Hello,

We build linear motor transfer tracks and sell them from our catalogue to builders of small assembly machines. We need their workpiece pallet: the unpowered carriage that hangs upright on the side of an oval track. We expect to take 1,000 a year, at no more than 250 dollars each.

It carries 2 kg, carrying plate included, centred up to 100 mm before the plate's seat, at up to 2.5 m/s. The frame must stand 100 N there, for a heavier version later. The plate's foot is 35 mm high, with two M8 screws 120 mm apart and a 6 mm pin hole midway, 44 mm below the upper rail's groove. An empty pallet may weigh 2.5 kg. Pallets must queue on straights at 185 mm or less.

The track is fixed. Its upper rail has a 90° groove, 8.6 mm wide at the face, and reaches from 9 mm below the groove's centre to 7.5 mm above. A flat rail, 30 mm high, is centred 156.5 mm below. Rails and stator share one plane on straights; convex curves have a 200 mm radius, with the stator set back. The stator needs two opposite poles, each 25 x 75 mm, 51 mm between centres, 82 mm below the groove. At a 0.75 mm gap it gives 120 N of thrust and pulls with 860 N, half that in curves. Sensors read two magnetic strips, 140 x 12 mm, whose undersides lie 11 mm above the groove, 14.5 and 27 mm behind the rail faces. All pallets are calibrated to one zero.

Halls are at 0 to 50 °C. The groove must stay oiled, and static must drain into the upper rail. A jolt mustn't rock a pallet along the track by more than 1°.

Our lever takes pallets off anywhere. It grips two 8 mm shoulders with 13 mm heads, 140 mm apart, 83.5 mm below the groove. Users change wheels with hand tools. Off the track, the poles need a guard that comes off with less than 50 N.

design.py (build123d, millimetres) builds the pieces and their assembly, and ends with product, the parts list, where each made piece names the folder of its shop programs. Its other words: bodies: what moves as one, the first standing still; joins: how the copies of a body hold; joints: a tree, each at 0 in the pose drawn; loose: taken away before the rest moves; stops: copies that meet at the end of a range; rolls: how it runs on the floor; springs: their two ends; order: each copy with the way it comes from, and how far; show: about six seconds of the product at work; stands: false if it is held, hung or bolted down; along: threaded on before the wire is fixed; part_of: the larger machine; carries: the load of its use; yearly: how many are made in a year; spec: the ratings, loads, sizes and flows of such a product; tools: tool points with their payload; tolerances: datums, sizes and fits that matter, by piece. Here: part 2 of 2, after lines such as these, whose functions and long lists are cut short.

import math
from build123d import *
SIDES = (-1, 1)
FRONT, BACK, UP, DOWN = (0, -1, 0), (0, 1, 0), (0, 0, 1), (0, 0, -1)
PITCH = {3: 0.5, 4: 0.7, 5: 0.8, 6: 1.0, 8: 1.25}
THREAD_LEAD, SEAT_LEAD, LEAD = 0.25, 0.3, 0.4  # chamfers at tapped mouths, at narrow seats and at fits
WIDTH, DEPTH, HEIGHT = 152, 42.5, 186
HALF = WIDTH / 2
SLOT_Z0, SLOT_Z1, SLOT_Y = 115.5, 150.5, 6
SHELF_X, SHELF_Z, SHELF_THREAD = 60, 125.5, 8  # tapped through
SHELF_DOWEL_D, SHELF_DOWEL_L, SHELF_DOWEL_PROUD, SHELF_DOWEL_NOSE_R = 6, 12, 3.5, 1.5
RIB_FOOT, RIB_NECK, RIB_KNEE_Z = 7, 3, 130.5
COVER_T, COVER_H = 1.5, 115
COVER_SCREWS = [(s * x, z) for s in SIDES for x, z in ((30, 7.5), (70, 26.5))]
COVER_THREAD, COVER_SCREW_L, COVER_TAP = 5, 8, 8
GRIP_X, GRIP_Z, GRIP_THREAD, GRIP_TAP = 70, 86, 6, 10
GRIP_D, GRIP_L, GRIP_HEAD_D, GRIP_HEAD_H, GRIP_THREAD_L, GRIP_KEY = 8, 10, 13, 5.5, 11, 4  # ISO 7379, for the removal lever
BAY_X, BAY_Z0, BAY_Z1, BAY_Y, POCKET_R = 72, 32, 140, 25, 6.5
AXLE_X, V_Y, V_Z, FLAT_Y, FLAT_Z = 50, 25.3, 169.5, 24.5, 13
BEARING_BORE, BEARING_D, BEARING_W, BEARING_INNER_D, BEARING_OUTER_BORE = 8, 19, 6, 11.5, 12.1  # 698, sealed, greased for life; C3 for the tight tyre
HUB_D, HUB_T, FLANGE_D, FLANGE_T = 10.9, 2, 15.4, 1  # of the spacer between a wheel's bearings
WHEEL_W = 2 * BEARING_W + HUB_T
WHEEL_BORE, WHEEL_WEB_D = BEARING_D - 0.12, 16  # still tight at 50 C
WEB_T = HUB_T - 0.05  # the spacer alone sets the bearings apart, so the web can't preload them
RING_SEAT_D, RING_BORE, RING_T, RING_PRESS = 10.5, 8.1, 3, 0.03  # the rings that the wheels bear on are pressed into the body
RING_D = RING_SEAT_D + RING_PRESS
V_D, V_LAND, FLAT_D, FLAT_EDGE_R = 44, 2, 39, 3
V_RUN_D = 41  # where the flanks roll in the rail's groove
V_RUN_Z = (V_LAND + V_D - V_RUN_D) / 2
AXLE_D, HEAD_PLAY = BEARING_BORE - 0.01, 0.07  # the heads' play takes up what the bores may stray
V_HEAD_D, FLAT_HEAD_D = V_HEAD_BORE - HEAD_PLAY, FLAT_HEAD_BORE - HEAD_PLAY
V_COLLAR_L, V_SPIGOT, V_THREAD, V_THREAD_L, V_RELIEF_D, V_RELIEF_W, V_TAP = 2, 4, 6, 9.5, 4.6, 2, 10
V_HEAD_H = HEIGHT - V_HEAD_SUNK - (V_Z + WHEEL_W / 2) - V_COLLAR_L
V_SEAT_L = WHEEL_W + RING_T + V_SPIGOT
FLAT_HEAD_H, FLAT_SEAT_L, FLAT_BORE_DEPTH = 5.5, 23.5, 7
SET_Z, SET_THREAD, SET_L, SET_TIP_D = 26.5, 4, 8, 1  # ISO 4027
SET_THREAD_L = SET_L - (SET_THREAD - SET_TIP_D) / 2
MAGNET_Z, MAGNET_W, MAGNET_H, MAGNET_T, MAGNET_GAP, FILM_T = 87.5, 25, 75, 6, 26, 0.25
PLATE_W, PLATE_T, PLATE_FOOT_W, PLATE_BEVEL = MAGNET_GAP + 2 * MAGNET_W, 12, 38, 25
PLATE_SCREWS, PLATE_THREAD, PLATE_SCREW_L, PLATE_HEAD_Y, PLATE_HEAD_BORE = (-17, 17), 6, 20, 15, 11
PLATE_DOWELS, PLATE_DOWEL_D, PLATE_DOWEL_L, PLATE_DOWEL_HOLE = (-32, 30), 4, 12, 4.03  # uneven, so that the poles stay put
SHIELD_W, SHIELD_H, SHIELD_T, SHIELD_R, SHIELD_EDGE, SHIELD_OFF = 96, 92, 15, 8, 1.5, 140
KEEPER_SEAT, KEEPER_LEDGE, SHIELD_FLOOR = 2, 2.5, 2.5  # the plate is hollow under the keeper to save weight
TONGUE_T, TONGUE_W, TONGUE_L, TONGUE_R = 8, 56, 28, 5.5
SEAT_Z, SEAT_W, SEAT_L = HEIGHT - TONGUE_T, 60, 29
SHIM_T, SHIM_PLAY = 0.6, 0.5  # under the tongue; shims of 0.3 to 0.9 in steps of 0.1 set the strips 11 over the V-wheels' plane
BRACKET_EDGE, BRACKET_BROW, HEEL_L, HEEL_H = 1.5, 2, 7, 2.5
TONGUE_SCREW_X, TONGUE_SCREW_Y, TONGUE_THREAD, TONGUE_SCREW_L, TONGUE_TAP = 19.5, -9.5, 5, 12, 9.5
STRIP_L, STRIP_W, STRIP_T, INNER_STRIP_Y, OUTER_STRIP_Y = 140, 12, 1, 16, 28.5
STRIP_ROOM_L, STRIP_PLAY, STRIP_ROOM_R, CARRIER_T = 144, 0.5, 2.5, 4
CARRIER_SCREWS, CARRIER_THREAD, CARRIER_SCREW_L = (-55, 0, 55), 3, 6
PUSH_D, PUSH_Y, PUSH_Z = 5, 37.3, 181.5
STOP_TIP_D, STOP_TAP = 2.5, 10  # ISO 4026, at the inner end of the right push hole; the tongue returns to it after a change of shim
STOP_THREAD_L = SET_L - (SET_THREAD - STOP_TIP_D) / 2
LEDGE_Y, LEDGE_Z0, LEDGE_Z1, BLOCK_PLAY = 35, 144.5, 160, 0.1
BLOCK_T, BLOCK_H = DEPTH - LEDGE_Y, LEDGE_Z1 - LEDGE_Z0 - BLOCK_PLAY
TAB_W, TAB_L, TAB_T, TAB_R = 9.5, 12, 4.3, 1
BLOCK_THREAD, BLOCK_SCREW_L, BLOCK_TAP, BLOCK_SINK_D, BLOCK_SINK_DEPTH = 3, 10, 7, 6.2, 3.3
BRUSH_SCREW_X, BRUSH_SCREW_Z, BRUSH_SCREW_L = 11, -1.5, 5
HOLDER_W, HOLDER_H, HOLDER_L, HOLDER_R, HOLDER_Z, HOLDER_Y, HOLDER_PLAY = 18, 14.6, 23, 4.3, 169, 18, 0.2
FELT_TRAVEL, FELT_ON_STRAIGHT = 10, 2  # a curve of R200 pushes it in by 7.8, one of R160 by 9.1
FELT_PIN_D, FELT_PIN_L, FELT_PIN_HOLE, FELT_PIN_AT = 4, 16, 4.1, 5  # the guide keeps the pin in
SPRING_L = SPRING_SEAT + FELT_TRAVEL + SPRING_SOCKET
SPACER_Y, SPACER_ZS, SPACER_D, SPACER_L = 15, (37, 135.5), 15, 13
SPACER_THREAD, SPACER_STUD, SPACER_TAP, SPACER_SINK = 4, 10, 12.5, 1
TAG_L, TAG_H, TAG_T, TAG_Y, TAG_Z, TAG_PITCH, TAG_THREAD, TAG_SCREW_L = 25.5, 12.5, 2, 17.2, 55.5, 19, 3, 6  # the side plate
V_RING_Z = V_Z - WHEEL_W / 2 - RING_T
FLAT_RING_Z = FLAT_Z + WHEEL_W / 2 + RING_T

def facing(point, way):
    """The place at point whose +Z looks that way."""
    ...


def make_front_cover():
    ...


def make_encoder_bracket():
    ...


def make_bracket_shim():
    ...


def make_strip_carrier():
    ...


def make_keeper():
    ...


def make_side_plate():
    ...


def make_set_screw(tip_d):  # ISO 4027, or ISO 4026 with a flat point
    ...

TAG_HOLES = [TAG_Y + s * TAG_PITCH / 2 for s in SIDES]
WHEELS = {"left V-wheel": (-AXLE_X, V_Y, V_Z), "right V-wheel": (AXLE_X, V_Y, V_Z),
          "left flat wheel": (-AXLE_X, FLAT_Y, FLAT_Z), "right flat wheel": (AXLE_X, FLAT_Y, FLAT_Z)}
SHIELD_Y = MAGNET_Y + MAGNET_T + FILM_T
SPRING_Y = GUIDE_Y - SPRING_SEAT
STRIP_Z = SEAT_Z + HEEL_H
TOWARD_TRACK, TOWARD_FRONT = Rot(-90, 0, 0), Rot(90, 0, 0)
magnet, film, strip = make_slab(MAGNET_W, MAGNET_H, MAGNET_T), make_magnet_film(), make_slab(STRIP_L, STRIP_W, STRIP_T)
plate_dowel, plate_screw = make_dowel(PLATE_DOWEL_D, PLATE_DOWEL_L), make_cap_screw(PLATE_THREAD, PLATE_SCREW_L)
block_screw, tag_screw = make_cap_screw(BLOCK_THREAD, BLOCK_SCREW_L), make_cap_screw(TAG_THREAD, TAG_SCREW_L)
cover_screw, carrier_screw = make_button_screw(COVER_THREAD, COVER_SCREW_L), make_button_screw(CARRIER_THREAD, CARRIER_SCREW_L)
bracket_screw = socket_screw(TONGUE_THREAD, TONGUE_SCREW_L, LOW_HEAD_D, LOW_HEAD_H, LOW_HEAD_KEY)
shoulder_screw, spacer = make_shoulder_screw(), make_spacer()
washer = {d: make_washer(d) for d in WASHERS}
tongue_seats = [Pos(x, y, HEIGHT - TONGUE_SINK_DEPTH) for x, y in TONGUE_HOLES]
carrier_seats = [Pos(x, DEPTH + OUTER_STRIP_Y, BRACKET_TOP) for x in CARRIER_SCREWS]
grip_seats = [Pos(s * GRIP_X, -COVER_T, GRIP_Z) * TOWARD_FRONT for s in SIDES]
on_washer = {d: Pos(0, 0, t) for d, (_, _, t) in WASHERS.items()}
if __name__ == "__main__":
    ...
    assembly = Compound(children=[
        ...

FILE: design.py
        Pos(0, SHIELD_Y + SHIELD_T - KEEPER_SEAT, MAGNET_Z) * TOWARD_TRACK * make_keeper(),  # Keeper-1
        *[facing((0, PLATE_HEAD_Y, MAGNET_Z + z), FRONT) * plate_screw for z in PLATE_SCREWS],  # Magnet screw, thread lock
        TOWARD_FRONT * make_front_cover(),  # Front cover-1
        *[Pos(x, -COVER_T, z) * TOWARD_FRONT * cover_screw for x, z in COVER_SCREWS],  # Cover screw, thread lock
        *[seat * washer[GRIP_THREAD] for seat in grip_seats],  # Shoulder washer
        *[seat * on_washer[GRIP_THREAD] * shoulder_screw for seat in grip_seats],  # Shoulder screw, thread lock
        Pos(0, 0, SEAT_Z) * make_bracket_shim(),  # Bracket shim-1
        Pos(0, DEPTH, SEAT_Z) * make_encoder_bracket(),  # Encoder bracket-1
        Pos(0, DEPTH + OUTER_STRIP_Y, STRIP_Z + STRIP_T) * make_strip_carrier(),  # Strip carrier-1
        Pos(0, DEPTH + INNER_STRIP_Y, STRIP_Z) * strip,  # Inner encoder strip-1
        Pos(0, DEPTH + OUTER_STRIP_Y, STRIP_Z) * strip,  # Outer encoder strip-1
        *[seat * washer[CARRIER_THREAD] for seat in carrier_seats],  # Carrier washer
        *[seat * on_washer[CARRIER_THREAD] * carrier_screw for seat in carrier_seats],  # Carrier screw, thread lock
        *[seat * washer[TONGUE_THREAD] for seat in tongue_seats],  # Bracket washer
        *[seat * on_washer[TONGUE_THREAD] * bracket_screw for seat in tongue_seats],  # Bracket screw, thread lock
        facing((TONGUE_W / 2 + SET_L, PUSH_Y, PUSH_Z), (1, 0, 0)) * make_set_screw(STOP_TIP_D),  # Stop screw, thread lock-1
        *[facing((HALF, SPACER_Y, z), (1, 0, 0)) * spacer for z in SPACER_ZS],  # Spacer
        Plane((-HALF, TAG_Y, TAG_Z), x_dir=BACK, z_dir=(-1, 0, 0)).location * make_side_plate(),  # Side plate-1
        *[facing((-HALF - TAG_T, y, TAG_Z), (-1, 0, 0)) * tag_screw for y in TAG_HOLES],  # Side plate screw, thread lock
    ])


def copies(name, *numbers):
    return [f"{name}-{n}" for n in numbers]


def locked(name, *numbers):
    return copies(f"{name}, thread lock", *numbers)


def put(names, way=None, travel=30):
    return {"put": names, "from": way, "travel": travel} if way else {"put": names}


def male(d, length, start=0):
    return [{"male": True, "d": d, "pitch": PITCH[d], "from": [0, 0, -start], "to": [0, 0, -length]}]


def axle_fits(head_d, head_z):
    """The seat is g6 of the bearings' bore, and the head runs true to it."""
    seat = [AXLE_D / 2, 0, -BEARING_W]
    return {"general": "ISO 2768-fH", "datums": [[HUB_D / 2 - 1, 0, 0], seat],
            "features": [{"at": seat, "size": [-0.004, 0.005], "ra": 0.4}, {"at": [head_d / 2, 0, head_z], "size": "h6", "position": 0.01}]}


def block_fits(side):
    x = side * (HALF - TAB_W / 2)
    return {"general": "ISO 2768-fH", "datums": [[side * AXLE_X, 0, BLOCK_H / 2], [x, BLOCK_T / 2, 0]],
            "features": [{"at": [x, BLOCK_T / 2, BLOCK_H], "place": 0.03}]}


def made(folder, material, finish, **more):
    return {"folder": folder, "material": material, "finish": finish, **more}


def bearing(n):
    return [f"Bearing inner ring-{n}", f"Bearing outer ring-{n}"]


def stroke(mm, seconds):
    """A move along the track, with each wheel rolling on its rail; the shielding plate stays where it was put."""
    turns = {name: round(math.degrees(2 * mm / (V_RUN_D if z == V_Z else FLAT_D))) for name, (_, _, z) in WHEELS.items()}
    return {"move": {"roll": mm, "shield": SHIELD_OFF + mm, **turns}, "seconds": seconds}


ALUMINIUM, POM, STAINLESS = "aluminium 6061-T6", "acetal (POM)", "stainless steel 303"
ANODISED, PASSIVATED = "#c6c1bd anodised aluminium", "#c6c1bd aluminium"
STROKE = 400
PAYLOAD_KG, FRAME_LOAD, OVERHANG = 2, 100, 100  # the load in N, and how far it lies before the shelf's seat
TYRES = dict(zip(WHEELS, copies("V-wheel", 1, 2) + copies("Flat wheel", 1, 2)))

# Points on the features that are toleranced
DOWEL_HOLES = [[0, BAY_Y - PLATE_DOWEL_L / 4, MAGNET_Z + z] for z in PLATE_DOWELS]
AXLE_LINES = [(V_Y, V_RING_Z, -1, HEIGHT - V_HEAD_H / 2), (FLAT_Y, FLAT_RING_Z, 1, FLAT_HEAD_H / 2)]  # y, z of the ring's floor, way in, z of the head
AXLE_HOLES = [[s * AXLE_X, y, z] for s in SIDES for y, floor, way, head in AXLE_LINES for z in (head, floor - way * RING_T / 3, floor + way * 2 * LEAD)]
RING_FLOORS = [[s * AXLE_X + RING_SEAT_D / 2 - SEAT_LEAD, y, floor] for s in SIDES for y, floor, _, _ in AXLE_LINES]
LEDGE_WALLS = [[s * (HALF - TAB_W / 2), DEPTH - BLOCK_T / 2, z] for s in SIDES for z in (LEDGE_Z0, LEDGE_Z1)]
WEB_FACE_R = (WHEEL_WEB_D + WHEEL_BORE) / 4
WHEEL_SEAT = {"at": [WHEEL_BORE / 2, 0, WHEEL_W / 4], "size": "JS8"}
WHEEL_DATUMS = [[WEB_FACE_R, 0, WEB_T / 2], WHEEL_SEAT["at"]]
WHEEL_BORES = [WHEEL_SEAT, {"at": [WHEEL_BORE / 2, 0, -WHEEL_W / 4], "size": "JS8", "position": 0.02},
               {"at": [WEB_FACE_R, 0, -WEB_T / 2], "place": 0.02}]

# The pallet is the passive half of the linear motor. Coils (28 V), position sensors, drivers and stop circuit
# are the track's, so it has no drive, supply or cable of its own. Static charge leaves it from metal to metal:
# shelf threads > body > ledge (both kept bare in anodising) > anti-tip blocks (passivated, which conducts) > brushes > V-rail.
product = {
    "name": "Workpiece pallet for a linear motor transfer system",
    "yearly": 1000,
    "part_of": "linear motor transfer track",
    "pieces": {
        "Body": made("body", ALUMINIUM, ANODISED),
        "Front cover": made("front_cover", "aluminium 5052-H32", "#e9edee paint"),
        "Encoder bracket": made("encoder_bracket", ALUMINIUM, "anodised aluminium"),
        "Bracket shim": made("bracket_shim", "stainless steel 304", "stainless steel"),
        "Strip carrier": made("strip_carrier", "mild steel S235", "zinc steel"),
        "Backplate": made("backplate", "mild steel S235", "nickel"),
        "Magnet film": made("magnet_film", "PET", "clear"),
        "Shielding plate": made("shielding_plate", "PC", "clear"),
        "Keeper": made("keeper", "galvanised steel DX51D", "zinc steel"),
        "V-wheel": made("v_wheel", POM, "white plastic"),
        "Flat wheel": made("flat_wheel", POM, "white plastic"),
        "Spacer ring": made("spacer_ring", STAINLESS, "stainless steel"),
        "Bearing spacer": made("bearing_spacer", STAINLESS, "stainless steel"),
        "V-wheel axle": made("v_wheel_axle", STAINLESS, "stainless steel", threads=male(V_THREAD, V_SEAT_L + V_THREAD_L, V_SEAT_L + V_RELIEF_W)),
        "Flat wheel axle": made("flat_wheel_axle", STAINLESS, "stainless steel"),
        "Left anti-tip block": made("left_anti_tip_block", ALUMINIUM, PASSIVATED),
        "Right anti-tip block": made("right_anti_tip_block", ALUMINIUM, PASSIVATED),
        "Locking block": made("locking_block", ALUMINIUM, ANODISED),
        "Felt holder": made("felt_holder", POM, "black plastic"),
        "Felt": made("felt", "felt", "white felt"),
        "Felt spring": made("felt_spring", "stainless steel 304", "stainless steel"),
        "Side plate": made("side_plate", "stainless steel 304", "stainless steel"),
        # The two magnets face the track with opposite poles, and pull about 860 N over a running gap of 0.75
        "Magnet": {"bought": "neodymium block magnet N33H 75 x 25 x 6, nickel plated", "material": "neodymium", "finish": "nickel", "grams": 84},
        "Inner encoder strip": {"bought": "magnetic encoder tape 140 x 12 x 1, zone pitch 4", "material": "ferrite", "finish": "black plastic", "grams": 7},
        "Outer encoder strip": {"bought": "magnetic encoder tape 140 x 12 x 1, zone pitch 3.9", "material": "ferrite", "finish": "black plastic", "grams": 7},
        "Anti-static brush": {"bought": "anti-static strip brush 29 x 10, carbon fibre", "material": "aluminium", "finish": "aluminium", "grams": 1},
        "Spacer": {"bought": "rubber buffer 15 x 13, chloroprene, stud M4x10", "finish": "black rubber", "grams": 5, "threads": male(SPACER_THREAD, SPACER_STUD)},
        "Axle cap": {"bought": "cover plug for a 9 mm hole, head 12, LDPE", "material": "LDPE", "finish": "black plastic", "grams": 0.2},
        "Bearing inner ring": {"bought": "BEARING 698"},  # ordered as 698-2RS C3
        "Bearing outer ring": {"bought": "BEARING 698"},
        "Shelf dowel": {"bought": f"hardened dowel pin DIN 6325 {SHELF_DOWEL_D} x {SHELF_DOWEL_L}", "material": "steel", "finish": "steel", "grams": 2.6},
        "Magnet dowel": {"bought": f"ISO2338 {PLATE_DOWEL_D}x{PLATE_DOWEL_L}"},
        "Felt pin": {"bought": f"ISO2338 {FELT_PIN_D}x{FELT_PIN_L}"},
        "Axle set screw, thread lock": {"bought": f"cone point set screw ISO 4027 M{SET_THREAD}x{SET_L}", "material": "steel", "finish": "blackened steel",
                                        "grams": 0.6, "threads": male(SET_THREAD, SET_THREAD_L)},
        "Stop screw, thread lock": {"bought": f"flat point set screw ISO 4026 M{SET_THREAD}x{SET_L}", "material": "steel", "finish": "blackened steel",
                                    "grams": 0.6, "threads": male(SET_THREAD, STOP_THREAD_L)},
        "Block screw, thread lock": {"bought": f"ISO4762 M{BLOCK_THREAD}x{BLOCK_SCREW_L}"},
        "Brush screw, thread lock": {"bought": f"ISO7380 M{BLOCK_THREAD}x{BRUSH_SCREW_L}"},
        "Magnet screw, thread lock": {"bought": f"ISO4762 M{PLATE_THREAD}x{PLATE_SCREW_L}"},
        "Cover screw, thread lock": {"bought": f"ISO7380 M{COVER_THREAD}x{COVER_SCREW_L}", "finish": "zinc steel"},
        "Shoulder washer": {"bought": f"ISO7089 M{GRIP_THREAD}", "finish": "zinc steel"},
        "Shoulder screw, thread lock": {"bought": "shoulder screw ISO 7379 8 x 10, M6", "material": "steel", "finish": "blackened steel", "grams": 11,
                                        "threads": male(GRIP_THREAD, GRIP_THREAD_L)},
        "Carrier washer": {"bought": f"ISO7089 M{CARRIER_THREAD}", "finish": "zinc steel"},
        "Carrier screw, thread lock": {"bought": f"ISO7380 M{CARRIER_THREAD}x{CARRIER_SCREW_L}", "finish": "zinc steel"},
        "Bracket washer": {"bought": f"ISO7089 M{TONGUE_THREAD}", "finish": "blackened steel"},
        "Bracket screw, thread lock": {"bought": "low head socket screw DIN 7984 M5x12", "material": "steel", "finish": "zinc steel", "grams": 3,
                                       "threads": male(TONGUE_THREAD, TONGUE_SCREW_L)},
        "Side plate screw, thread lock": {"bought": f"ISO4762 M{TAG_THREAD}x{TAG_SCREW_L}", "finish": "zinc steel"},
    },
    "bodies": {
        "pallet": ["Body-1"],
        **{name: [tyre, *copies("Bearing outer ring", 2 * k + 1, 2 * k + 2)] for k, (name, tyre) in enumerate(TYRES.items())},
        "felt": ["Felt holder-1", "Felt-1", "Felt pin-1"],
        "shield": ["Shielding plate-1", "Keeper-1"],
    },
    "joins": [
        *[[pressed, "Body-1", "press"] for pressed in ["Shelf dowel-1", *copies("Magnet dowel", 1, 2), *copies("Spacer ring", 1, 2, 3, 4)]],
        *[[f"Bearing outer ring-{2 * k + n}", tyre, "press"] for k, tyre in enumerate(TYRES.values()) for n in (1, 2)],
        *[[f"Axle cap-{n}", f"V-wheel axle-{n}", "press"] for n in (1, 2)],  # its bead also catches in a groove
        # Toughened acrylic magnet adhesive (shear modulus 100 MPa, strength 15 MPa); in the bed it bears 5.4 MPa at 50 C
        *[[f"Magnet-{n}", "Backplate-1", "glue"] for n in (1, 2)],
        ["Keeper-1", "Shielding plate-1", "glue"],  # elastic acrylic transfer tape on the ledge, in four strips whose gaps vent the hollow
        *[[f"Magnet film-{n}", f"Magnet-{n}", "glue"] for n in (1, 2)],
        ["Inner encoder strip-1", "Encoder bracket-1", "glue"],
        ["Outer encoder strip-1", "Strip carrier-1", "glue"],
        ["Felt-1", "Felt holder-1", "press"],  # squeezed, and pinned across
    ],
    "joints": [
        *[{"name": name, "type": "hinge", "on": "pallet", "moves": name, "at": centre, "axis": UP} for name, centre in WHEELS.items()],
        {"name": "felt", "type": "slide", "on": "pallet", "moves": "felt", "at": [0, HOLDER_Y, HOLDER_Z], "axis": BACK, "range": [-FELT_TRAVEL, 0]},
        {"name": "shield", "type": "slide", "on": "pallet", "moves": "shield", "at": [0, SHIELD_Y, MAGNET_Z], "axis": [-1, 0, 0],
         "range": [0, SHIELD_OFF + STROKE], "loose": True},
    ],
    "stops": [{"joint": "felt", "at": 0, "between": ["Felt holder-1", "Locking block-1"]},
              {"joint": "felt", "at": -FELT_TRAVEL, "between": ["Felt holder-1", "Body-1"]}],
    "springs": [{"copy": "Felt spring-1", "from": ["pallet", [0, SPRING_Y, HOLDER_Z]], "to": ["felt", [0, SPRING_Y + SPRING_L, HOLDER_Z]]}],
    # The travel axis is endless, and driven by the track's coils with 120 N to 2.5 m/s. The pallet hangs by its magnets
    # with all four wheels on upright rails and touches no floor
    "rolls": {"along": [1, 0, 0], "wheels": []},
    "stands": False,
    "tools": [{"on": "Body-1", "at": [0, SLOT_Y, SHELF_Z], "payload_kg": PAYLOAD_KG}],
    "carries": [{"on": ["Body-1"], "newtons": FRAME_LOAD}],
    "order": [
        put(["Body-1"]),
        put(["Shelf dowel-1"], FRONT),
        put(copies("Magnet dowel", 1, 2), BACK),
        put(copies("Spacer ring", 1, 2), UP),  # on a mandrel, through the bores for the axles' heads
        put(copies("Spacer ring", 3, 4), DOWN),
        # Flat anvils bear on both rings of each bearing, and press until the inner rings meet the spacer
        *[step for k, (name, tyre) in enumerate(TYRES.items()) for step in (
            {"group": name, "steps": [put([tyre]), put(bearing(2 * k + 2), DOWN), put([f"Bearing spacer-{k + 1}"], UP), put(bearing(2 * k + 1), UP)]},
            put([f"@{name}"], BACK, 50))],
        put(copies("V-wheel axle", 1, 2), UP, 50),  # with thread lock, to 3 N m
        put(copies("Axle cap", 1, 2), UP),
        put(copies("Flat wheel axle", 1, 2), DOWN, 40),
        put(locked("Axle set screw", 1, 2), BACK),  # to 1 N m
        put(["Felt spring-1"], BACK, 40),
        {"group": "lubricator", "steps": [put(["Felt holder-1"]), put(["Felt-1"], BACK), put(["Felt pin-1"], (1, 0, 0))]},
        put(["@lubricator"], BACK, 40),
        put(["Locking block-1"], BACK),
        put(locked("Block screw", 5, 6), BACK),
        *[step for k, side in enumerate(("Left", "Right")) for step in (
            {"group": f"{side} block", "steps": [put([f"{side} anti-tip block-1"]), put([f"Anti-static brush-{k + 1}"], BACK),
                                                 put(locked("Brush screw", 2 * k + 1, 2 * k + 2), BACK)]},
            put([f"@{side} block"], BACK))],
        put(locked("Block screw", 1, 2, 3, 4), BACK),
        {"group": "encoder", "steps": [put(["Encoder bracket-1"]), put(["Inner encoder strip-1"], DOWN), put(["Strip carrier-1"], DOWN),
                                       put(copies("Carrier washer", 1, 2, 3), UP), put(locked("Carrier screw", 1, 2, 3), UP),
                                       put(["Outer encoder strip-1"], DOWN)]},
        put(["Bracket shim-1"], UP),  # chosen on a dummy rail, and again after a wheel change
        put(["@encoder"], UP),
        put(copies("Bracket washer", 1, 2), UP),
        put(locked("Bracket screw", 1, 2), UP),
        put(locked("Stop screw", 1), (1, 0, 0), 50),  # turned up to the tongue when the pallet is calibrated
        put(copies("Spacer", 1, 2), (1, 0, 0)),  # with thread lock
        put(["Side plate-1"], (-1, 0, 0)),
        put(locked("Side plate screw", 1, 2), (-1, 0, 0)),
        # The magnets are bonded unmagnetised in a jig, magnetised on their backplate and shielded at once; they go in last
        {"group": "shielding", "steps": [put(["Shielding plate-1"]), put(["Keeper-1"], BACK)]},
        {"group": "magnet unit", "steps": [put(["Backplate-1"]), put(copies("Magnet", 1, 2), BACK), put(copies("Magnet film", 1, 2), BACK),
                                           put(["@shielding"], (-1, 0, 0), SHIELD_OFF)]},
        put(["@magnet unit"], BACK, 40),
        put(locked("Magnet screw", 1, 2), FRONT, 40),
        put(["Front cover-1"], FRONT),
        put(locked("Cover screw", 1, 2, 3, 4), FRONT),
        put(copies("Shoulder washer", 1, 2), FRONT),
        put(locked("Shoulder screw", 1, 2), FRONT),
    ],
    "show": [{"move": {"shield": SHIELD_OFF}, "seconds": 0.7}, {"move": {"felt": -FELT_ON_STRAIGHT}, "seconds": 0.4},
             stroke(STROKE / 2, 1.1), stroke(STROKE, 1.1), stroke(0, 1.8),
             {"move": {"felt": 0}, "seconds": 0.4}, {"move": {"shield": 0}, "seconds": 0.7}],
    "tolerances": {
        "Body": {"general": "ISO 2768-mK", "datums": [[0, BAY_Y, MAGNET_Z], *DOWEL_HOLES],
                 "features": [*[{"at": hole, "position": 0.02} for hole in DOWEL_HOLES],
                              *[{"at": hole, "size": "H7", "position": 0.03} for hole in AXLE_HOLES],
                              *[{"at": floor, "place": 0.02} for floor in RING_FLOORS],
                              {"at": [0, DEPTH - SEAT_L / 2, SEAT_Z], "place": 0.02},  # the tongue's seat
                              {"at": [0, SLOT_Y, RIB_KNEE_Z + RIB_FOOT], "place": 0.02},  # the shelf's seat, dowel and slot
                              {"at": [0, SLOT_Y + SHELF_DOWEL_L / 4, SHELF_Z], "position": 0.04},
                              *[{"at": [0, SLOT_Y / 2, z], "place": 0.05} for z in (SLOT_Z0, SLOT_Z1)],
                              *[{"at": wall, "place": 0.03} for wall in LEDGE_WALLS]]},
        # Land and flanks are one cut. The flanks are gauged where they roll, with the wheel on its bearings; a pallet gets a pair matched to 0.02
        "V-wheel": {"general": "ISO 2768-fH", "datums": WHEEL_DATUMS,
                    "features": [*WHEEL_BORES, {"at": [V_D / 2, 0, 0], "size": "h8", "position": 0.02}],
                    "cones": [{"at": [V_RUN_D / 2, 0, s * V_RUN_Z], "place": 0.02, "run_out": 0.02, "degrees": 0.25, "ra": 0.8} for s in SIDES]},
        "Flat wheel": {"general": "ISO 2768-fH", "datums": WHEEL_DATUMS,
                       "features": [*WHEEL_BORES, {"at": [FLAT_D / 2, 0, 0], "size": "h8", "position": 0.025}]},
        "Bearing spacer": {"general": "ISO 2768-fH", "datums": [[HUB_D / 2 - 1, 0, -HUB_T / 2], [0, 0, 0]],
                           "features": [{"at": [HUB_D / 2 - 1, 0, HUB_T / 2], "place": 0.01}]},
        "Spacer ring": {"general": "ISO 2768-fH", "datums": [[RING_BORE / 2 + LEAD, 0, 0], [RING_D / 2, 0, RING_T / 2]],
                        "features": [{"at": [RING_D / 2, 0, RING_T / 2], "size": "js6"}, {"at": [RING_BORE / 2 + LEAD, 0, RING_T], "place": 0.01}]},
        "V-wheel axle": axle_fits(V_HEAD_D, V_COLLAR_L + V_HEAD_H / 2),
        "Flat wheel axle": axle_fits(FLAT_HEAD_D, FLAT_HEAD_H / 2),
        "Left anti-tip block": block_fits(-1),
        "Right anti-tip block": block_fits(1),
        "Encoder bracket": {"general": "ISO 2768-fH", "datums": [[0, -TONGUE_L / 2, SHIM_T], [AXLE_X, 0, TONGUE_T / 2]],
                            "features": [{"at": [0, INNER_STRIP_Y, HEEL_H + STRIP_T], "place": 0.02},
                                         {"at": [TONGUE_W / 2, OUTER_STRIP_Y, HEEL_H + STRIP_T + CARRIER_T], "place": 0.02}]},
        "Strip carrier": {"general": "ISO 2768-mK", "datums": [[TONGUE_W / 2, 0, CARRIER_T]], "features": [{"at": [TONGUE_W / 2, 0, 0], "place": 0.04}]},
        "Backplate": {"general": "ISO 2768-mK", "datums": [[PLATE_FOOT_W / 4, 0, 0], *[[0, PLATE_T / 2, z] for z in PLATE_DOWELS]],
                      "features": [*[{"at": [0, PLATE_T / 2, z], "size": "H7", "position": 0.02} for z in PLATE_DOWELS],
                                   *[{"at": [s * (PLATE_W / 2 - 1), PLATE_T, 0], "place": 0.03} for s in SIDES]]},
    },
    "spec": {"grams": 2180, "celsius": [0, 50],  # the mass is the pallet's on the track, without its shielding plate of 0.2 kg
             "loads": [*[{"on": magnet, "newtons": 430, "way": BACK} for magnet in copies("Magnet", 1, 2)],
                       {"on": "Backplate-1", "newtons": 120, "way": [1, 0, 0]},
                       {"on": "Body-1", "newtons": FRAME_LOAD, "way": DOWN, "at": [0, SLOT_Y - OVERHANG, SHELF_Z]},  # the shelf: 10 N m
                       *[{"on": grip, "newtons": 430, "way": FRONT} for grip in locked("Shoulder screw", 1, 2)]]},  # the removal lever
}
